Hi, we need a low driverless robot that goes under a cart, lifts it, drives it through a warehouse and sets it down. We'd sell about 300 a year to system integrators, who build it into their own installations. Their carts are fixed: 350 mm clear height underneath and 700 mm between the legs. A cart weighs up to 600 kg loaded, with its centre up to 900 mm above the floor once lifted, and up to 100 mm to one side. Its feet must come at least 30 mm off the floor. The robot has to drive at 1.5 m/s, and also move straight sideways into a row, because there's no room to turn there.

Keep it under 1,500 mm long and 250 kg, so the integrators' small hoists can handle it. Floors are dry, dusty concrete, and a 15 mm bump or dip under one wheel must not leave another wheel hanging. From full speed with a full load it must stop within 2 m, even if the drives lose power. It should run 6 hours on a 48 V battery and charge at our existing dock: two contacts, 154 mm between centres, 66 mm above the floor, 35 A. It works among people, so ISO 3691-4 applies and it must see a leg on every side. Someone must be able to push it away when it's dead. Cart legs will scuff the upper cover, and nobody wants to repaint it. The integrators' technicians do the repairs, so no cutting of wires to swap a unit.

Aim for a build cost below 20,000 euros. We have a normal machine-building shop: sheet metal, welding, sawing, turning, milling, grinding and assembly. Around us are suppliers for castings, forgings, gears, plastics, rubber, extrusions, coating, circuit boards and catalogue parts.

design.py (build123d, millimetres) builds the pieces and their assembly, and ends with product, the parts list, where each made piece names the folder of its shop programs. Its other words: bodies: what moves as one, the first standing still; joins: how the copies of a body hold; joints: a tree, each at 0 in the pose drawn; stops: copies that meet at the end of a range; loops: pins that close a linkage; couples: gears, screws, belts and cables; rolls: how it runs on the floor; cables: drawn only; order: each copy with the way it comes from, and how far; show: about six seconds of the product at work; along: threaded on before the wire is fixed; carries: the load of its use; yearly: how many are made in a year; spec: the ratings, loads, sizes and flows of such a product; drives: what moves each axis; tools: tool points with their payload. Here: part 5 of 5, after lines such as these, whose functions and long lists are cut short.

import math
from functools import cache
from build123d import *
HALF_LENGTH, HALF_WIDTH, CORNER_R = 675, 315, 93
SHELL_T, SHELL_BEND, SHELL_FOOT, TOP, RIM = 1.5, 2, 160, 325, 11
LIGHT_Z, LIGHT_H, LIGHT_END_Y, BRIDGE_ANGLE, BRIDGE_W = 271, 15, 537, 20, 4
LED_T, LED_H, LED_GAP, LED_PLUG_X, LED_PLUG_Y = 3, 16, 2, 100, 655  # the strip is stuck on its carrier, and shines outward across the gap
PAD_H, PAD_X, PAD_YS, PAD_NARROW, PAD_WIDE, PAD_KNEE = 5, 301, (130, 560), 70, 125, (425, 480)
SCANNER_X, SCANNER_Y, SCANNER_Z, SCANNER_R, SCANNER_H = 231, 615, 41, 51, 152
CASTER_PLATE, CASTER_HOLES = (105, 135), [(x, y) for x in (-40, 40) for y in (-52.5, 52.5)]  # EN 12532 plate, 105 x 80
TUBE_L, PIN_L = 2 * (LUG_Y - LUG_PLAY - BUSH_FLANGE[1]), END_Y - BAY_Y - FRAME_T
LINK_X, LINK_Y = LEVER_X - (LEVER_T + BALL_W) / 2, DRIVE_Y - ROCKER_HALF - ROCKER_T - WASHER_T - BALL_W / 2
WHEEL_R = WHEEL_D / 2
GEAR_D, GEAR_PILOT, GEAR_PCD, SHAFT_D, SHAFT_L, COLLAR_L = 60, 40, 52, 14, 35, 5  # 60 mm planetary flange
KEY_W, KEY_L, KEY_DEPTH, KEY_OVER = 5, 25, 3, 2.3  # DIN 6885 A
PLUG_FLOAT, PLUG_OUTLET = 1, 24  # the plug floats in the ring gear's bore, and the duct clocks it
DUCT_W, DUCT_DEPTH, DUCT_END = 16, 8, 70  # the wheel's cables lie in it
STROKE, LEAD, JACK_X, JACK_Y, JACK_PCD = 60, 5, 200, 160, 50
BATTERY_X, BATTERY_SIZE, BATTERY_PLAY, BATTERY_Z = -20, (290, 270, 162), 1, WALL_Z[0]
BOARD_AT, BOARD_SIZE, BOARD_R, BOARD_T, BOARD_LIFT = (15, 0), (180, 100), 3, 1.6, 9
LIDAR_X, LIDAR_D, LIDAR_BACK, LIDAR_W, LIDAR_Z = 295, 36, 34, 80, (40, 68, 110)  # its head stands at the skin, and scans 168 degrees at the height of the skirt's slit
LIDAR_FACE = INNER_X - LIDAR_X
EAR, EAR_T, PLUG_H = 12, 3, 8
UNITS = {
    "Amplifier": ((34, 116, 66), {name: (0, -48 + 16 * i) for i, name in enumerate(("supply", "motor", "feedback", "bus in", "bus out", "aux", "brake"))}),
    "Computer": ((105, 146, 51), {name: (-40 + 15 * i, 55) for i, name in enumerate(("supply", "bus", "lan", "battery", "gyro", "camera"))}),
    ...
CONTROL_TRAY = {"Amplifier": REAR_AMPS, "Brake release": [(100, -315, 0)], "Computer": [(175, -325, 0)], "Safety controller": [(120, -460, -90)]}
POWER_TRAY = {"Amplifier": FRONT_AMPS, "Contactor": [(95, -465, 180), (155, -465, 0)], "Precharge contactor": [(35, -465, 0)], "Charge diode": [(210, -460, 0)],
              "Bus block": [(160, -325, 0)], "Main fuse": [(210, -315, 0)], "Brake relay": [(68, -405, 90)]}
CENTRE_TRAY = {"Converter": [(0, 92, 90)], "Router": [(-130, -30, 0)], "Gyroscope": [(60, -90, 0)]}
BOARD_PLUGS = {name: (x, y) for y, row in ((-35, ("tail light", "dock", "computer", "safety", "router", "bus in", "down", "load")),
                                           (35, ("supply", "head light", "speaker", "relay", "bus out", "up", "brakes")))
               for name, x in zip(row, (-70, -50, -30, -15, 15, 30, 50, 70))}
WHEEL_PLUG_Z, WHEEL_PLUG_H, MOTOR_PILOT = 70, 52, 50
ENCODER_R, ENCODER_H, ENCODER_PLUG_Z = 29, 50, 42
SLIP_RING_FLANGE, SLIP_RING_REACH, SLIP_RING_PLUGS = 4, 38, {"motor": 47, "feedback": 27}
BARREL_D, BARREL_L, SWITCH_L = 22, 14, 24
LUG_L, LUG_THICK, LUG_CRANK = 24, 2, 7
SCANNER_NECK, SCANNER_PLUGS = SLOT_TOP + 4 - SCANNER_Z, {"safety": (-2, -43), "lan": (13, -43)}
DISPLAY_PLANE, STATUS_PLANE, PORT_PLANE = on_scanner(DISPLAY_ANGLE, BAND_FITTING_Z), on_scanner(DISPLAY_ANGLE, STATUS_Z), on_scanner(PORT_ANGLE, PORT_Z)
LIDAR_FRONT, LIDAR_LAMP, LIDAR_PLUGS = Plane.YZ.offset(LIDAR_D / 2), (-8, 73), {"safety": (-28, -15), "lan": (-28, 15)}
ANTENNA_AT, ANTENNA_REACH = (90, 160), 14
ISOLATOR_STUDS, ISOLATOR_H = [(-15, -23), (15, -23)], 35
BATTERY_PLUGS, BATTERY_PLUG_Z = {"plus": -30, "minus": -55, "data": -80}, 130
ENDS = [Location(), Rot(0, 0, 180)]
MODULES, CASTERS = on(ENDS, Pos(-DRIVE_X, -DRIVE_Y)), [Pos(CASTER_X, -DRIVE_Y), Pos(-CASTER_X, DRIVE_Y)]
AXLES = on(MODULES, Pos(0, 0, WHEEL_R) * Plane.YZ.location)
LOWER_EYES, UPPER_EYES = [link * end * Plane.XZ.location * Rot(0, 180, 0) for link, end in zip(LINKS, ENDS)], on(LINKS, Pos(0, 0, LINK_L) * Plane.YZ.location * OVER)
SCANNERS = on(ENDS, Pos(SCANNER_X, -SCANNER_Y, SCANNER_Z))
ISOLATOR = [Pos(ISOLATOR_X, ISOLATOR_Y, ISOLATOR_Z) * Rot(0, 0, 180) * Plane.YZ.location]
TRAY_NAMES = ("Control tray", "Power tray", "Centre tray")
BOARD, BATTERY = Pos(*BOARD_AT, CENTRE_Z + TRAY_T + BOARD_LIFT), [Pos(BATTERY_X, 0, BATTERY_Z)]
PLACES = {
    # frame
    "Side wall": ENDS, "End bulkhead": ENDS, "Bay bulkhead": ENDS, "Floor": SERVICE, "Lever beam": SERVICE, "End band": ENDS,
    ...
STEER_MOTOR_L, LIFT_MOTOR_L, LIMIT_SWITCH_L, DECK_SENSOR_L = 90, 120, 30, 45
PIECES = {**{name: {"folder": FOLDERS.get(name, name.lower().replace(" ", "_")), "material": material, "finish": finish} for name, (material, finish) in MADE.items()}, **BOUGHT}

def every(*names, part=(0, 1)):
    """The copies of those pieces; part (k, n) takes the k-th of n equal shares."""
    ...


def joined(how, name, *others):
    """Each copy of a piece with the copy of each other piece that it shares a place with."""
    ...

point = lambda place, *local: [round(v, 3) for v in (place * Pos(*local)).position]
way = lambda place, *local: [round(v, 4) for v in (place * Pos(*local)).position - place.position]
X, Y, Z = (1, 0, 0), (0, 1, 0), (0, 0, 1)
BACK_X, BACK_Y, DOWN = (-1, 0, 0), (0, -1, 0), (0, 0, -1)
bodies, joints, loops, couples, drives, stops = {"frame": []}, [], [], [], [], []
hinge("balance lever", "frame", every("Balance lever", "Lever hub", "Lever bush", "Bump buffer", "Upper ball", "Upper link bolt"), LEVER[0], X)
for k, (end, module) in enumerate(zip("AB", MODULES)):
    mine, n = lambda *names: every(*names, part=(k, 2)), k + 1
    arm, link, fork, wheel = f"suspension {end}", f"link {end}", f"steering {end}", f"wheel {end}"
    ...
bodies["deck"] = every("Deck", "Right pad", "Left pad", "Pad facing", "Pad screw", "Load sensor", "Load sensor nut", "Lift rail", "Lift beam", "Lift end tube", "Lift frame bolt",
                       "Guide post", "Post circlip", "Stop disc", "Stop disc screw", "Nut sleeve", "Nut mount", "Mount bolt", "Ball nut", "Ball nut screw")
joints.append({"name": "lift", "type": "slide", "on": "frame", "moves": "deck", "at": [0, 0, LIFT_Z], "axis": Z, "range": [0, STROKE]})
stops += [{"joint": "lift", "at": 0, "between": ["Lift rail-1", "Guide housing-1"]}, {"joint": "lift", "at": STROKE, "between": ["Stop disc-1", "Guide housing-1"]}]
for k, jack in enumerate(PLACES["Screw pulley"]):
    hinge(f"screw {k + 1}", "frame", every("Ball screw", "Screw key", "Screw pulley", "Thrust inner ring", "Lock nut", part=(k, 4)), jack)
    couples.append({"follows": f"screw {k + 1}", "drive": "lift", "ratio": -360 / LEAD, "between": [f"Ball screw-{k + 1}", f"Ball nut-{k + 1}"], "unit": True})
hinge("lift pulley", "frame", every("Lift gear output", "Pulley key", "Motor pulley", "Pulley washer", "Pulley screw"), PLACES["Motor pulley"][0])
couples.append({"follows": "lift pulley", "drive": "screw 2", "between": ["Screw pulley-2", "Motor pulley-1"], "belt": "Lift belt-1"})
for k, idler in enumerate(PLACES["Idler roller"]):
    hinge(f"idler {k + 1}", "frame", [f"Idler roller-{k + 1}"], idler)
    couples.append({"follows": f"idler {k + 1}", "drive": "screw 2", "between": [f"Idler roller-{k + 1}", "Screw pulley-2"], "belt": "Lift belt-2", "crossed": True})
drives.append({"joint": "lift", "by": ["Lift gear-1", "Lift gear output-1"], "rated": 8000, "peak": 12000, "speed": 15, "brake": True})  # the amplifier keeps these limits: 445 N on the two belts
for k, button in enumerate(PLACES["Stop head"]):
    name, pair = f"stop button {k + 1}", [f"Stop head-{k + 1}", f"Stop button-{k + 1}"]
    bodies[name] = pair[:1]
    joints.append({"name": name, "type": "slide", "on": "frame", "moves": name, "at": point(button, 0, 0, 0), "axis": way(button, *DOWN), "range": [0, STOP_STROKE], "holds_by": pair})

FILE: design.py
# ================================================================ joins
joins = [
    # frame: MAG fillet welds, coated afterwards
    *[[wall, other, "weld"] for wall in every("Side wall") for other in every("End bulkhead", "Bay bulkhead", "Floor")],
    *joined("weld", "Bay bulkhead", "Floor"), *[[copy, wall, "weld"] for name in ("Pivot lug", "Tray ledge") for copy, wall in zip(every(name), every("End bulkhead", "Bay bulkhead"))],
    *joined("weld", "Cheek", "End bulkhead", "End band"), *joined("weld", "Corner shelf", "End bulkhead", "End band"),
    *[["Lever beam-1", other, "weld"] for other in ("Side wall-1", *every("Bay bulkhead"))], ["Switch bracket-1", "Bay bulkhead-1", "weld"], ["Isolator bracket-1", "Side wall-2", "weld"],
    *joined("weld", "Deck sensor bracket", "Bay bulkhead"), *joined("weld", "Belt guard", "Floor", "Side wall"), *joined("weld", "Hook pocket", "Side wall"),
    *joined("weld", "Rocker cheek", "Swing arm", "Caster bridge", "Pivot tube"), *joined("weld", "Lever hub", "Balance lever"),
    *[[rail, tube, "weld"] for rail in every("Lift rail") for tube in every("Lift beam", "Lift end tube")],
    # shell: laser welds, ground flush and brushed; the studs are shot on from inside
    *[[end, side, "weld"] for end in every("Shell end") for side in every("Shell side")], *joined("weld", "Shell slope", "Shell end"),
    *joined("weld", "Slope rib", "Shell slope"), *joined("weld", "Shell bracket", "Shell side"), *joined("weld", "Shell ledge", "Shell end"), *joined("weld", "Weld stud", "Shell end"),
    # standoffs and nuts are self-clinching: the sheet flows into their groove
    *joined("press", "Skirt standoff", "Side wall"), *joined("press", "Board standoff", "Centre tray"),
    *joined("press", "Flange nut", "End bulkhead"), *[join for name in (*TRAY_NAMES, "Service panel") for join in joined("press", f"{name} nut", name)],
    *[[f"Grommet-{3 * k + i + 1}", f"{wall}-{k + 1}", "snap"] for k in range(2) for i, wall in enumerate(["Bay bulkhead", "Bay bulkhead", "End bulkhead"])],
    *joined("press", "Port cap", "Scanner"), *joined("press", "Pivot bush", "Pivot tube"), *joined("press", "Lever bush", "Lever hub"),
    *joined("press", "Fork dowel", "Fork plate"), *joined("press", "Lip seal", "Wheel hub"), *joined("press", "Wheel bearing outer ring", "Wheel hub"),
    *joined("press", "Thrust outer ring", "Screw housing"), *joined("press", "Guide bush", "Guide housing"), *joined("press", "Slip ring coupling", "Slewing inner ring", "Slip ring rotor"),
    *joined("clamp", "Wheel gear input", "Wheel rotor"), *joined("snap", "Post circlip", "Guide post"),
    # contact adhesive over the whole face, on the primed pad
    *[[facing, pad, "glue"] for facing, pad in zip(every("Pad facing"), every("Right pad", "Left pad"))],
    # these come with their own adhesive
    *joined("glue", "Antenna", "Side cover"), *joined("glue", "Light strip", "Light carrier"),
]


# ================================================================ order of assembly
def put(names, local=Z, travel=60, part=(0, 1)):
    """Steps for a piece, or for the parts of one unit. Each copy comes from a way of its own piece; copies that come the same way share a step."""
    names, steps = [names] if isinstance(names, str) else names, {}
    for copies in zip(*(every(name, part=part) for name in names)):
        place = PLACES[names[0]][int(copies[0].rpartition("-")[2]) - 1]
        steps.setdefault((tuple(way(place, *local)), copies[0] * (len(names) > 1)), []).extend(copies)
    return [{"put": copies, "from": list(source), "travel": travel} for (source, unit), copies in steps.items()]


def group(name, steps, source=Z, travel=330):
    return [{"group": name, "steps": steps}, {"put": [f"@{name}"], "from": list(source), "travel": travel}]


def with_inserts(name, insert, local, travel):
    """Both copies of a frame piece get their clinch fasteners under the press before they are welded in."""
    return [step for k in range(2) for step in group(f"{name.lower()} {k + 1}", [*put(name, part=(k, 2)), *put(insert, Z, 30, (k, 2))], way(PLACES[name][k], *local), travel)]


def key(name, k=0):
    """Up beside the shaft, then sideways into its seat."""
    return [{"put": [f"{name}-{k + 1}"], "path": [way(PLACES[name][k], KEY_W, 0, 0), way(PLACES[name][k], 0, 0, -SHAFT_L - KEY_L)]}]


def keeper(k):
    return [*put("Keeper plate", part=(k, 3)), *put("Keeper screw", part=(k, 3))]


def rocker(k):
    """Built whole on the bench, and raised into its bay."""
    fit = lambda names, local=Z, travel=60: put(names, local, travel, (k, 2))
    bearing = lambda i, local: put(["Wheel bearing inner ring", "Wheel bearing outer ring"], local, 60, (2 * k + i, 4))
    wheel = [*fit("Wheel hub"), *bearing(0, DOWN), *fit("Bearing spacer"), *bearing(1, Z), *fit("Lip seal"), *fit("Tyre", DOWN), *fit("Tyre screw")]
    gear_motor = [*fit(["Wheel gear", "Wheel gear input", "Wheel gear output"]), *fit(["Wheel motor", "Wheel rotor", "Wheel brake", "Wheel encoder"], Z, 80), *fit("Wheel motor screw", Z, 130),
                  *fit("Wheel key", X, 15)]
    # The motor's lead is laid in the open duct, before mudguard and fork plate close it; its lower end is plugged once the motor is on.
    ring_gear = [*fit("Ring gear"), *fit("Rotor plug", DOWN), *fit("Mudguard", DOWN), *fit("Mudguard screw")]
    steered = [*fit("Fork plate"), *fit("Fork dowel"), *group(f"ring gear {k + 1}", ring_gear, Z, 60), *fit("Fork screw"), *fit("Steering dog"),
               *fit(["Slewing inner ring", "Slewing outer ring"]), *fit("Inner ring screw"), *fit("Slip ring coupling"),
               *fit("Stub axle", DOWN, 120), *fit("Axle screw"), *group(f"gear motor {k + 1}", gear_motor, way(AXLES[k], *Z), 160),
               *group(f"wheel {k + 1}", wheel, way(AXLES[k], *DOWN), 130), *fit("Bearing retainer", DOWN), *fit("Retainer screw"), *fit("Drive cap", DOWN), *fit("Cap screw"), *fit("Cap set screw", Z, 100)]
    link = [*fit(["Lower rod end", "Lower ball"]), *fit("Link nut", DOWN), *fit(["Upper rod end", "Upper ball"], BACK_Y)]
    caster = {"put": every("Caster plate", "Caster fork", "Caster wheel", part=(k, 2)), "from": list(DOWN), "travel": 60}
    caster_nuts = [{"put": [nut], "path": [[0, 0, -18], [x, 0, 0]]} for nut, (x, y) in zip(every("Caster nut", part=(k, 2)), CASTER_HOLES)]
    steps = [*fit("Caster bridge"), *put("Rocker cheek", Z, 60, (2 * k, 4)), *put("Rocker cheek", DOWN, 60, (2 * k + 1, 4)), *fit("Pivot tube", Z, TUBE_L), *fit("Swing arm"), *fit("Pivot bush"),
             *fit("Steering stop", DOWN, 120), *fit(["Steering gear", "Steering motor", "Steering gear output"], Z, 80), *fit("Steering gear screw", Z, 120), *key("Pinion key", k),
             *fit("Steering pinion", DOWN, 120), *fit("Pinion washer", Z, 90), *fit("Pinion screw", Z, 90),
             *fit(["Steering encoder", "Encoder shaft"], Z, 120), *fit("Encoder screw", Z, 120), *fit("Encoder pinion", DOWN, 120), *fit("Encoder set screw", Z, 80),
             *group(f"steered wheel {k + 1}", steered, DOWN, 120), *fit("Outer ring screw", Z, 100), *fit(["Slip ring", "Slip ring rotor"], Z, 100), *fit("Slip ring screw", Z, 100),
             caster, *fit("Caster bolt", Z, 150), *caster_nuts,
             *fit("Link washer", DOWN), *group(f"link {k + 1}", link, way(LOWER_EYES[k], *Z), 60), *fit("Lower link bolt")]
    return [*group(f"rocker {k + 1}", steps, DOWN), *fit("Pivot pin", Z, PIN_L + 5), *keeper(k), *fit("Upper link bolt", Z, 40)]


def jack(k):
    fit = lambda names, local=Z, travel=60: put(names, local, travel, (k, 4))
    return group(f"jack {k + 1}", [*fit(["Ball screw", "Ball nut"]), *fit("Nut sleeve", Z, 120), *fit("Nut mount"), *fit("Ball nut screw", Z, 150), *fit("Screw key", X, 30), *fit("Screw pulley", DOWN, 70),
                                   *fit("Screw housing", DOWN), *fit(["Thrust inner ring", "Thrust outer ring"], DOWN), *fit("Lock nut", DOWN)])


def guide(k):
    fit = lambda names, local=Z, travel=60: put(names, local, travel, (k, 4))
    post = group(f"post {k + 1}", [*fit("Guide post"), *fit("Post circlip", Z, 20)], Z, 150)
    return group(f"guide {k + 1}", [*fit("Guide housing"), *fit("Guide bush"), *post, *fit("Stop disc"), *fit("Stop disc screw")], Z, 200)


def deck_sensor(k):
    """In through the side hatch."""
    return [{"put": every(name, part=(k, 2)), "path": [way(ENDS[k], out, 0, 0), way(ENDS[k], 0, 15, 25), way(ENDS[k], 80, 0, 0)]} for name, out in (("Deck sensor", 14), ("Deck sensor nut", 35))]


def lamp(k):
    fit = lambda names, local: put(names, local, 160, (k, 2))
    return group(f"lamp {k + 1}", [*fit("Light carrier", Z), *fit("Light strip", BACK_Y)], way(ENDS[k], *Y), 160)


def pad(k):
    return group(f"pad {k + 1}", [{"put": [every("Right pad", "Left pad")[k]]}, {"put": [every("Pad facing")[k]], "from": list(Z), "travel": 20}], Z, 60)


def scanner(k):
    fit = lambda names: put(names, part=(k, 2))
    unit = {"put": every("Scanner", "Scanner display", "Scanner lamp", part=(k, 2))}
    return group(f"scanner {k + 1}", [unit, *put("Port cap", tuple(PORT_PLANE.z_dir), 20, (k, 2)), *fit("Scanner bracket"), *fit("Scanner screw")])


def loaded_tray(name, layout, screw, shares):
    return [*put(name), *put(f"{name} nut", Z, 20), *[step for unit in layout for i in shares.get(unit, [0]) for step in put(unit, Z, 90, (i, len(PLACES[unit])))], *put(screw, Z, 90)]


service_panel = [*put("Service panel"), *put("Service panel nut", Z, 20),
                 *group("contacts", [*put("Contact carrier"), *put("Charging plate"), *put("Contact screw"), *put("Terminal sleeve", DOWN), *put("Cable lug"), *put("Terminal screw"), *put("Contact housing")], BACK_Y, 100),
                 *put("Housing screw"), *put(["Dock sensor", "Dock lens"], Z, 100), *put("Dock sensor nut"), *put(["Key switch", "Switch key"], Z, 100), *put(["Mode selector", "Mode knob"], Z, 100),
                 *put(["Reset button", "Reset cap"], Z, 100), *put(["Brake selector", "Brake knob"], Z, 100), *put(["Stop button", "Stop head"], Z, 100, (0, 2)), *put("Service nut")]
front_panel = [*put("Front panel"), *put(["Stop button", "Stop head"], Z, 100, (1, 2)), *put("Speaker", Z, 100), *put("Front nut"), *put("Camera", Z, 100), *put("Camera screw")]
lift_drive = [*put("Motor plate"), *put(["Lift gear", "Lift motor", "Lift gear output"]), *put("Lift gear screw"), *key("Pulley key"), *put("Motor pulley", DOWN), *put("Pulley washer"), *put("Pulley screw")]
shell = [*put("Shell side", X), *put("Shell end", BACK_Y, 130), *put("Shell slope"), *put("Slope rib", DOWN), *put("Shell bracket", BACK_X), *put("Shell ledge", Y), *put("Weld stud"),
         *put("Tail diffuser", Y, 160), *put("Head diffuser", Y, 160), *put("Light spacer"), *lamp(0), *lamp(1), *put("Diffuser nut")]
centre_tray = [*loaded_tray("Centre tray", CENTRE_TRAY, "Centre unit screw", {}), *put("Battery buffer", DOWN), *put("Buffer nut"), *put("Board standoff"), *put("Distribution board"), *put("Board screw")]
lever = [*put("Balance lever"), *put("Lever hub"), *put("Lever bush"), *put("Bump buffer", DOWN)]
order = [
    *put("Floor"), *put("Belt guard"), *put("Bay bulkhead", BACK_Y), *put("Switch bracket", Y), *put("Deck sensor bracket", Y), *with_inserts("Side wall", "Skirt standoff", X, 90),
    *put("Hook pocket", DOWN), *put("Isolator bracket", X), *put("Lever beam", BACK_X), *with_inserts("End bulkhead", "Flange nut", BACK_Y, 60),
    *put("Pivot lug", DOWN, part=(0, 2)), *put("Pivot lug", part=(1, 2)), *put("Tray ledge", Y), *put("Cheek", BACK_Y), *put("Corner shelf", BACK_Y, 130), *put("End band", BACK_Y, 130),
    *put("Grommet", Z, 20), *put("Corner guard", BACK_Y, 130), *put("Guard screw"), *put("Kick plate", DOWN), *put("Kick plate screw"), *put("Battery plate", DOWN), *put("Battery plate screw"),
    *group("balance lever", lever, BACK_Y, HALF_LENGTH + LINK_Y + 20), *put("Lever pin", DOWN), *keeper(2), *rocker(0), *rocker(1),
    *[{"put": every("Side scanner", "Side scanner lamp", part=(k, 2)), "path": [way(end, LIDAR_FACE - LIDAR_D / 2 - 1, 0, 0), [0, 0, 52], way(end, -50, 0, 0), [0, 0, 200]]} for k, end in enumerate(ENDS)],
    *put("Side scanner screw"), *put("Isolator", DOWN), *put("Isolator nut"), *put("Braking resistor", Z, 260), *put("Resistor screw", Z, 260),
    *[step for k in range(4) for step in jack(k)], *put("Jack screw"),
    *[{"put": every(name), "path": [[-out, 0, 0], [0, 50, 0], [40, 0, 0], [0, 0, 170]]} for name, out in (("Limit switch", 16), ("Limit switch nut", 22))], *deck_sensor(0), *deck_sensor(1),
    *put(["Idler stud", "Idler roller"], Z, 260), *put("Idler nut"), *put("Motor post", Z, 260),
    *[{"put": [belt], "in_place": "wound"} for belt in every("Lift belt")],  # endless belts, dropped slack over the four jacks
    {"group": "lift drive", "steps": lift_drive}, {"put": ["@lift drive"], "path": [[-8, 0, 0], [0, 0, 330]]},  # drawn outward, it tensions the belts
    *put("Draw screw", Z, 90), *put("Tension screw", Z, 220), *[step for k in range(4) for step in guide(k)], *put("Guide screw"),
    *put("Service socket"), *put("Socket nut", Z, 40), *scanner(0), *scanner(1), *put("Levelling screw", Z, 140), *put("Panel spacer", Z, 40),
    *group("service panel", service_panel), *group("front panel", front_panel), *put("Panel screw", Z, 90),
    *group("control tray", loaded_tray("Control tray", CONTROL_TRAY, "Control unit screw", {"Amplifier": [0, 1]})),
    *group("power tray", loaded_tray("Power tray", POWER_TRAY, "Power unit screw", {"Amplifier": [2, 3, 4], "Contactor": [0, 1]})), *put("Tray screw", Z, 150),
    *put("Centre post", Z, 280), *put("Skirt", X), *put("Skirt screw"),
    *[step for k in range(2) for step in group(f"side cover {k + 1}", [*put("Side cover", X, 60, (k, 2)), *put("Antenna", DOWN, 60, (k, 2))], way(ENDS[k], *X), 60)], *put("Cover screw"),
    *group("shell", shell), *put("Shell screw", Z, 100), *group("lift frame", [*put("Lift beam"), *put("Lift end tube"), *put("Lift rail", BACK_Y)], Z, 80), *put("Mount bolt", Z, 80), *put("Lift frame bolt", Z, 80),
    *put("Battery", Z, 330), *group("centre tray", centre_tray), *put("Centre tray screw", Z, 120),
    *group("deck", [*put("Deck"), *put("Load sensor"), *put("Load sensor nut", Z, 90)], Z, 90),
    *[step for k in range(4) for step in pad(k)], *put("Pad screw"),
]

# ================================================================ harness
# 48 V, 63 A:  battery - main fuse - isolator - permanent pole of the bus block; battery minus - minus pole.
# 48 V, drives: permanent pole - contactor 1 - precharge contactor - switched pole - five amplifiers (15 A, 45 A peak, each on a fused outlet).
#     Contactor 1 has no resistor, so the pole is dead when it is open; it closes first, and the other's resistor charges the amplifiers.
#     Amplifiers 1 and 3 drive the wheels (13 A, 34 A peak), 2 and 4 the steering (5 A, 14 A peak), 5 the lift (held to 6 A, that is 12 kN).
#     The motor cables of amplifiers 1, 3 and 5 also carry the brake's pair from the amplifier's brake output; each feedback cable carries the motor's encoder.
#     The wheels' cables are plugged to both sides of a slip ring, and none twists. The braking resistor hangs on amplifier 5.
# 48 V, 35 A charge: plus plate - charge diode - contactor 2 - permanent pole; minus plate - minus pole. No current can flow out to the plates.
#     The board closes contactor 2 when the dock sensor answers and the battery, which reports charge and temperature to the computer, allows it.
# 24 V, 8 A, of which 6 are used: permanent pole - converter - distribution board - fused outlets for computer, router, safety controller, both light strips,
#     speaker, the coil of contactor 2, the dock, lift and load sensors and, through the bus cable, the amplifiers' logic.
#     The key's second contact switches the converter, and with it all of 24 V. The dock also starts it, through the diode's small outlet, so a flat battery is charged.
# 24 V, 1.2 A, brakes: a fused outlet of the board - both contacts of the brake relay, in series - the brake inputs of amplifiers 1, 3 and 5 - the three spring brakes.
#     With the relay open they close, whatever an amplifier does.
# 24 V, 1 A, buffered: the brake release unit frees both wheel brakes through amplifiers 1 and 3, even with a flat battery; its output passes the contact of the held brake selector.
# Stop circuit: both stop buttons, the key, the mode selector, the reset, all four safety scanners, both steering encoders and both deck sensors go to the safety controller, which also feeds them.
#     The deck counts as down only while both deck sensors say so; otherwise the laden limits hold. The controller picks the scanners' fields by this and by the steering angles,
#     and passes these on by CAN. It drives the coils of contactor 1, the precharge contactor and the brake relay, reads their feedback contacts, and drives
#     the torque-off pair that runs with CAN and the wheels' second encoder channels from amplifier to amplifier. In a stop it watches the motors brake, then opens all of these.
# Ethernet: the four scanners send their ranges through the router to the computer, which navigates by them.
# 5 V, 1 A: the computer's USB feeds the camera and the gyroscope.
# A cable with several cores is one line, and the ties that bundle the cables and hold them to the trays are left out
RED, JET, ORANGE, GREEN, GREY, VIOLET, YELLOW, BLUE = (f"{colour} rubber" for colour in ("red", "black", "orange", "green", "grey", "#6a3d9a", "yellow", "blue"))


def plug(place, x, y, z, facing=Z, body="frame"):
    """A cable's end: where it sits, the way it faces, and the body that carries it."""
    return {"at": point(place, x, y, z), "facing": way(place, *facing), "body": body}


def socket(name, n, which):
    (w, length, h), sockets = UNITS[name]
    return plug(PLACES[name][n - 1], *sockets[which], h + PLUG_H)


amp, bus, safety = lambda n, which: socket("Amplifier", n, which), lambda which: socket("Bus block", 1, which), lambda which: socket("Safety controller", 1, which)
computer, router, board = lambda which: socket("Computer", 1, which), lambda which: socket("Router", 1, which), lambda which: plug(BOARD, *BOARD_PLUGS[which], BOARD_T)
converter, release, diode = lambda which: socket("Converter", 1, which), lambda which: socket("Brake release", 1, which), lambda which: socket("Charge diode", 1, which)
contactor, precharge = lambda n, which: socket("Contactor", n, which), lambda which: socket("Precharge contactor", 1, which)
behind = lambda name, n=1, body="frame", up=0: plug(PLACES[name][n - 1], 0, up, -SWITCH_L, DOWN, body)
terminal = lambda n: plug(PLACES["Cable lug"][n - 1], 0, LUG_L, LUG_CRANK, Y)
battery = lambda which: plug(BATTERY[0], -BATTERY_SIZE[0] / 2, BATTERY_PLUGS[which], BATTERY_PLUG_Z, BACK_X)
isolator = lambda n: plug(ISOLATOR[0], ISOLATOR_STUDS[n - 1][0], ISOLATOR_H, ISOLATOR_STUDS[n - 1][1], Y)
on_rocker = lambda name, n, *spot: plug(PLACES[name][n - 1], *spot, f"suspension {'AB'[n - 1]}")
steer_motor = lambda n, back: on_rocker("Steering motor", n, GEAR_D / 2 + 10, 0, STEER_MOTOR_L - back, X)
steer_encoder = lambda n: on_rocker("Steering encoder", n, ENCODER_R + PLUG_H, 0, ENCODER_PLUG_Z, X)
slip_ring = lambda n, which: on_rocker("Slip ring", n, 0, SLIP_RING_REACH, SLIP_RING_PLUGS[which], Y)
wheel_motor = lambda n, across: plug(MODULES[n - 1], WHEEL_PLUG_Z, across, WHEEL_R + WHEEL_PLUG_H, Z, f"steering {'AB'[n - 1]}")
rotor = lambda n, across: plug(PLACES["Rotor plug"][n - 1], PLUG_OUTLET, across, DUCT_DEPTH / 2, X, f"steering {'AB'[n - 1]}")
lift_motor = lambda back: plug(PLACES["Lift motor"][0], -GEAR_D / 2 - 10, 0, LIFT_MOTOR_L - back, BACK_X)
corner_scanner = lambda n, which: plug(SCANNERS[n - 1], *SCANNER_PLUGS[which], SCANNER_H + 7)
side_scanner = lambda n, which: plug(PLACES["Side scanner"][n - 1], *LIDAR_PLUGS[which], LIDAR_Z[2] + 7)
light = lambda n: plug(ENDS[n - 1], LED_PLUG_X, -LED_PLUG_Y, LIGHT_Z, Y)
antenna = lambda n: plug(PLACES["Antenna"][n - 1], 0, 0, -ANTENNA_REACH, DOWN)
limit_switch = lambda n: plug(PLACES["Limit switch"][n - 1], 0, 0, LIMIT_SWITCH_L)
deck_down, brake_relay = lambda n: plug(PLACES["Deck sensor"][n - 1], 0, 0, DECK_SENSOR_L), lambda which: socket("Brake relay", 1, which)


def lead(d, finish, start, end, legs):
    """A cable in straight legs with round bends. "z290 x" runs to z = 290, then along x until it is in line with its end. Its first bend moves with its start."""
    marks = [(start["body"], start["at"])]
    for i, leg in enumerate(legs.split()):
        axis, spot = "xyz".index(leg[0]), list(marks[-1][1])
        spot[axis] = float(leg[1:]) if leg[1:] else end["at"][axis]
        marks.append(((end if i else start)["body"], spot))
    spots = [Vector(spot) for body, spot in marks]
    ways, runs = [(b - a).normalized() for a, b in zip(spots, spots[1:])], [(b - a).length for a, b in zip(spots, spots[1:])]
    room = [run if i in (0, len(runs) - 1) else run / 2 for i, run in enumerate(runs)]
    through = [(marks[0][0], spots[0], ways[0])]
    for i in range(1, len(spots) - 1):
        r = min(5 * math.ceil(0.66 * d), room[i - 1], room[i])
        through += [(marks[i][0], spots[i] - ways[i - 1] * r, ways[i - 1]), (marks[i][0], spots[i] + ways[i] * r, ways[i])]
    through.append((end["body"], spots[-1], ways[-1]))
    through = [p for p, before in zip(through, [None, *through]) if not before or (p[1] - before[1]).length > 0.5]
    return {"d": d, "finish": finish, "through": [[body, [round(v, 1) for v in spot], [round(v) for v in heading]] for body, spot, heading in through]}


cables = [
    # battery, 10 mm2
    lead(7, RED, battery("plus"), socket("Main fuse", 1, "in"), "x-190 z260 x-140 y x z"),
    lead(7, RED, socket("Main fuse", 1, "out"), isolator(1), "z245 x-260 y240 x-195 y190 x y z"),
    lead(7, RED, isolator(2), bus("isolator"), "z235 x-190 y130 x-240 y195 x-185 y x-235 z285 x z"),
    lead(7, JET, battery("minus"), bus("minus"), "x-210 y120 z260 x-160 y215 x-220 y x z"),
    lead(7, RED, bus("to contactor"), contactor(1, "in"), "z265 x-200 y x z"),
    lead(7, RED, contactor(1, "out"), precharge("in"), "z270 x z"),
    lead(7, RED, precharge("out"), bus("switched"), "z270 y415 x y z"),
    # charging, 10 mm2
    lead(7, RED, terminal(2), diode("in"), "z150 x155 z200 x105 y-500 z250 x220 y-215 x150 y195 x-15 y245 x-130 y x z"),
    lead(7, RED, diode("out"), contactor(2, "in"), "z265 y515 x y z"),
    lead(7, RED, contactor(2, "out"), bus("to relay"), "z265 y z"),
    lead(7, JET, terminal(1), bus("plate"), "z205 x70 y-500 x10 z255 y-190 x-240 y195 z305 x-180 z250 y280 z300 x-230 y x z"),
    # amplifier supplies, two cores each: 2.5 mm2 for the wheels, 1.5 mm2 for the rest
    lead(7, JET, bus("amp 1"), amp(1, "supply"), "z250 y195 z195 x-255 z245 y-190 x y-240 z295 y z"),
    lead(6, JET, bus("amp 2"), amp(2, "supply"), "z245 y195 z285 x150 z240 y-235 z280 y x z"),
    lead(7, JET, bus("amp 3"), amp(3, "supply"), "z290 y x z"),
    lead(6, JET, bus("amp 4"), amp(4, "supply"), "z290 x-105 y285 x y z"),
    lead(6, JET, bus("amp 5"), amp(5, "supply"), "z280 y405 x y z"),
    lead(6, JET, amp(5, "aux"), socket("Braking resistor", 1, "lead"), "z275 y220 z235 x-160 y145 z115 x y z"),
    # motors, brakes and encoders
    *[lead(d, finish, wheel_motor(n, across), rotor(n, across), "z x") for n in (1, 2) for d, finish, across in ((7, ORANGE, -3.5), (5, GREEN, 4))],
    lead(7, ORANGE, slip_ring(1, "motor"), amp(1, "motor"), "y-250 x75 z220 x z285 y z"),
    lead(5, GREEN, slip_ring(1, "feedback"), amp(1, "feedback"), "y-285 x-105 z290 x-15 z235 y z275 x z"),
    lead(7, ORANGE, slip_ring(2, "motor"), amp(3, "motor"), "y275 x25 z220 y z280 x z"),
    lead(5, GREEN, slip_ring(2, "feedback"), amp(3, "feedback"), "y255 z290 y x z"),
    lead(6, ORANGE, steer_motor(1, 45), amp(2, "motor"), "x z310 y z"),
    lead(4, GREEN, steer_motor(1, 25), amp(2, "feedback"), "x95 y x z"),
    lead(4, GREEN, steer_encoder(1), safety("steering 1"), "x15 y x z"),
    lead(6, ORANGE, steer_motor(2, 45), amp(4, "motor"), "x10 z230 y390 z290 y x z"),
    lead(4, GREEN, steer_motor(2, 25), amp(4, "feedback"), "x-5 y375 x-35 y x z"),
    lead(4, GREEN, steer_encoder(2), safety("steering 2"), "x-10 z295 y225 z260 y150 x150 y-225 x110 y-410 x y z"),
    lead(6, ORANGE, lift_motor(45), amp(5, "motor"), "y125 z210 x150 y195 x-60 z260 y290 z300 y x z"),
    lead(4, GREEN, lift_motor(25), amp(5, "feedback"), "y130 x155 y200 z240 x-70 y235 z275 y x z"),
    # 24 V
    lead(6, JET, bus("converter"), converter("in"), "z295 y220 x-70 z255 y z300 x z"),
    lead(4, RED, diode("wake"), converter("wake"), "z250 x-160 y z280 x z"),
    lead(4, BLUE, behind("Key switch", up=-4), converter("key"), "y-560 z85 x125 z220 y-500 z250 y z280 x z"),
    lead(6, BLUE, converter("out"), board("supply"), "z275 x-15 y x z"),
    lead(4, BLUE, board("computer"), computer("supply"), "z235 y-5 x y-230 z265 y z"),
    lead(4, BLUE, board("safety"), safety("supply"), "z235 x30 y-75 x80 y-230 z265 x y z"),
    lead(4, BLUE, board("router"), router("supply"), "z260 x y z"),
    lead(4, BLUE, board("tail light"), light(1), "z240 y-5 x50 y-255 z280 y-525 z215 y-640 z x y"),
    lead(4, BLUE, board("head light"), light(2), "z260 y5 x-130 y455 x y535 z225 y570 z y"),
    lead(4, BLUE, board("speaker"), behind("Speaker"), "z260 y535 z195 x-50 y565 x z y"),
    lead(4, BLUE, board("relay"), contactor(2, "coil"), "z260 x-40 y z290 x z"),
    lead(4, BLUE, board("brakes"), brake_relay("supply"), "z235 x95 y180 x-45 y255 z270 x y z"),
    lead(4, BLUE, brake_relay("wheel 1"), amp(1, "brake"), "z275 y305 x-20 y245 z235 y185 x160 y-235 z270 y x z"),
    lead(4, BLUE, brake_relay("wheel 2"), amp(3, "brake"), "z280 x-75 y x z"),
    lead(4, BLUE, brake_relay("lift"), amp(5, "brake"), "z270 x-135 y x z"),
    lead(4, BLUE, release("wheel 1"), amp(1, "aux"), "z275 y-325 x y z"),
    lead(4, BLUE, release("wheel 2"), amp(3, "aux"), "z260 y-220 z230 x150 y200 x y250 z280 y z"),
    # 24 V, CAN, torque-off and second encoder channels
    lead(5, VIOLET, computer("bus"), safety("bus in"), "z270 x210 y x z"),
    lead(5, VIOLET, safety("bus out"), amp(1, "bus in"), "z275 x-15 y x z"),
    lead(5, VIOLET, amp(1, "bus out"), amp(2, "bus out"), "z275 x z"),
    lead(5, VIOLET, amp(2, "bus in"), board("bus in"), "z300 x105 z260 x y z"),
    lead(5, VIOLET, board("bus out"), amp(3, "bus in"), "z290 y130 x z250 y235 z290 y z"),
    lead(5, VIOLET, amp(3, "bus out"), amp(4, "bus out"), "z275 x z"),
    lead(5, VIOLET, amp(4, "bus in"), amp(5, "bus in"), "z275 x z"),
    # stop circuit
    lead(4, YELLOW, behind("Stop button", 1), safety("stop 1"), "y-565 z225 y-535 x165 z260 x y z"),
    lead(4, YELLOW, behind("Stop button", 2), safety("stop 2"), "y560 z210 y485 z240 y230 x-80 y185 z270 x160 z240 y-230 z295 y x z"),
    lead(4, YELLOW, behind("Key switch", up=4), safety("key"), "y-565 z220 x75 y-510 x z260 y z"),
    lead(4, YELLOW, behind("Mode selector"), safety("mode"), "y-560 z225 x y-510 z260 y z"),
    lead(4, YELLOW, behind("Reset button"), safety("reset"), "y-560 x z225 y-510 z260 y z"),
    lead(4, YELLOW, behind("Brake selector"), release("selector"), "y-560 z225 y-505 z290 x y z"),
    lead(4, YELLOW, release("supply"), safety("brake"), "z270 x130 y x z"),
    lead(4, YELLOW, safety("contactor 1"), contactor(1, "coil"), "z260 y-225 z230 x155 y200 z200 x-125 z260 y425 z285 y x z"),
    lead(4, YELLOW, safety("contactor 2"), precharge("coil"), "z290 y-225 x160 z260 y185 z290 x-80 z260 y x z"),
    lead(4, YELLOW, safety("brake relay"), brake_relay("coil"), "z260 x205 y-200 z225 x150 y195 x-35 z260 y375 z300 x z270 y z"),
    lead(4, YELLOW, deck_down(1), safety("deck 1"), "x290 y-190 x250 z240 x y-240 z275 y z"),
    lead(4, YELLOW, deck_down(2), safety("deck 2"), "x-290 z190 x-260 y-195 z250 x5 y-410 z220 x z260 y z"),
    lead(4, YELLOW, corner_scanner(1, "safety"), safety("scanner 1"), "z225 x115 y-510 x z260 y z"),
    lead(4, YELLOW, corner_scanner(2, "safety"), safety("scanner 2"), "z215 x-130 y510 x-185 y480 z y190 z275 x-235 y-200 z235 x55 y-250 z265 y-490 x y z"),
    lead(4, YELLOW, side_scanner(1, "safety"), safety("lidar 1"), "z135 y-45 x z235 y-260 z265 y z"),
    lead(4, YELLOW, side_scanner(2, "safety"), safety("lidar 2"), "z135 x-230 z275 y-200 x z y-230 z290 y z"),
    # sensors and data
    lead(4, GREY, corner_scanner(1, "lan"), router("scanner 1"), "z215 y-565 x130 y-500 z245 y-90 z275 x y z"),
    lead(4, GREY, corner_scanner(2, "lan"), router("scanner 2"), "z220 x y490 z275 y440 x-160 z245 y z275 x z"),
    lead(4, GREY, side_scanner(1, "lan"), router("lidar 1"), "z135 x230 z220 y x-60 z260 x z"),
    lead(4, GREY, side_scanner(2, "lan"), router("lidar 2"), "z135 x-200 y z260 x z"),
    lead(4, GREY, battery("data"), computer("battery"), "x-190 z220 x35 y-195 x z260 y z"),
    lead(4, GREY, behind("Dock sensor"), board("dock"), "y-565 x50 z210 y-505 x15 z260 y-65 x y z"),
    lead(4, GREY, limit_switch(1), board("down"), "x-275 y-130 x-215 z245 x y z"),
    lead(4, GREY, limit_switch(2), board("up"), "x-275 y x-95 z285 x z"),
    lead(4, GREY, behind("Load sensor", 1, "deck"), board("load"), "z280 x-60 z250 x y z"),  # a loop that opens as the deck rises
    lead(4, GREY, behind("Camera"), computer("camera"), "y565 x-85 z225 y495 z280 y220 z235 y140 z200 x160 z230 y-240 x z260 y z"),
    lead(4, GREY, socket("Gyroscope", 1, "lead"), computer("gyro"), "z255 y-240 x y z"),
    lead(4, GREY, router("lan"), computer("lan"), "z260 y-195 z290 x z260 y z"),
    lead(4, GREY, behind("Service socket", 1), router("socket 1"), "y-570 z220 x85 y-500 z250 y z280 x z"),
    lead(4, GREY, behind("Service socket", 2), router("socket 2"), "y560 z210 x-65 y500 z240 x-180 y180 z270 x y z"),
    lead(3, JET, antenna(2), router("antenna 1"), "x-230 z275 x y z"),
    lead(3, JET, antenna(1), router("antenna 2"), "x165 z265 y25 x y z"),
]

# With its centre 900 mm above the floor, the rated load may stand 100 mm to one side; the first wheel then lifts at 0.136 g sideways.
# Unless both deck sensors say down, the safety controller holds sideways travel to 0.3 m/s (37 J; it takes 58 J to tip), and ramps and curves
# to 0.5 m/s2 (a radius of 4.5 m at 1.5 m/s); the amplifiers then hold each wheel to 35 Nm (0.105 g).
PAYLOAD = 600
product = {
    "name": "Underride warehouse robot with a lifting deck",
    "yearly": 300,
    "pieces": PIECES, "bodies": bodies, "joins": joins, "joints": joints, "loops": loops, "stops": stops, "couples": couples, "drives": drives, "cables": cables, "order": order,
    "tools": [{"on": "Deck-1", "at": [0, 0, TOP + PAD_H], "payload_kg": PAYLOAD}],
    "rolls": {"along": Y, "wheels": [["wheel A", "Tyre-1"], ["wheel B", "Tyre-2"], *[[name, copies[0]] for name, copies in bodies.items() if name.startswith("caster wheel")]]},
    "carries": [{"on": every("Pad facing"), "newtons": round(PAYLOAD * 9.81)}],
    "show": [{"light": True, "seconds": 0.3}, {"move": {"roll": 500}, "seconds": 1.3}, {"move": {"lift": STROKE}, "seconds": 1.2},
             {"move": {"steering A": 90, "steering B": 90}, "seconds": 1}, {"move": {"steering A": 0, "steering B": 0}, "seconds": 0.8},
             {"move": {"roll": 0}, "seconds": 1.3}, {"move": {"lift": 0}, "seconds": 1}],
    "spec": {"size": [2 * HALF_LENGTH, 2 * HALF_WIDTH, TOP + PAD_H], "grams": 200000, "volts": 48, "watts": 250, "run_hours": 6},
}
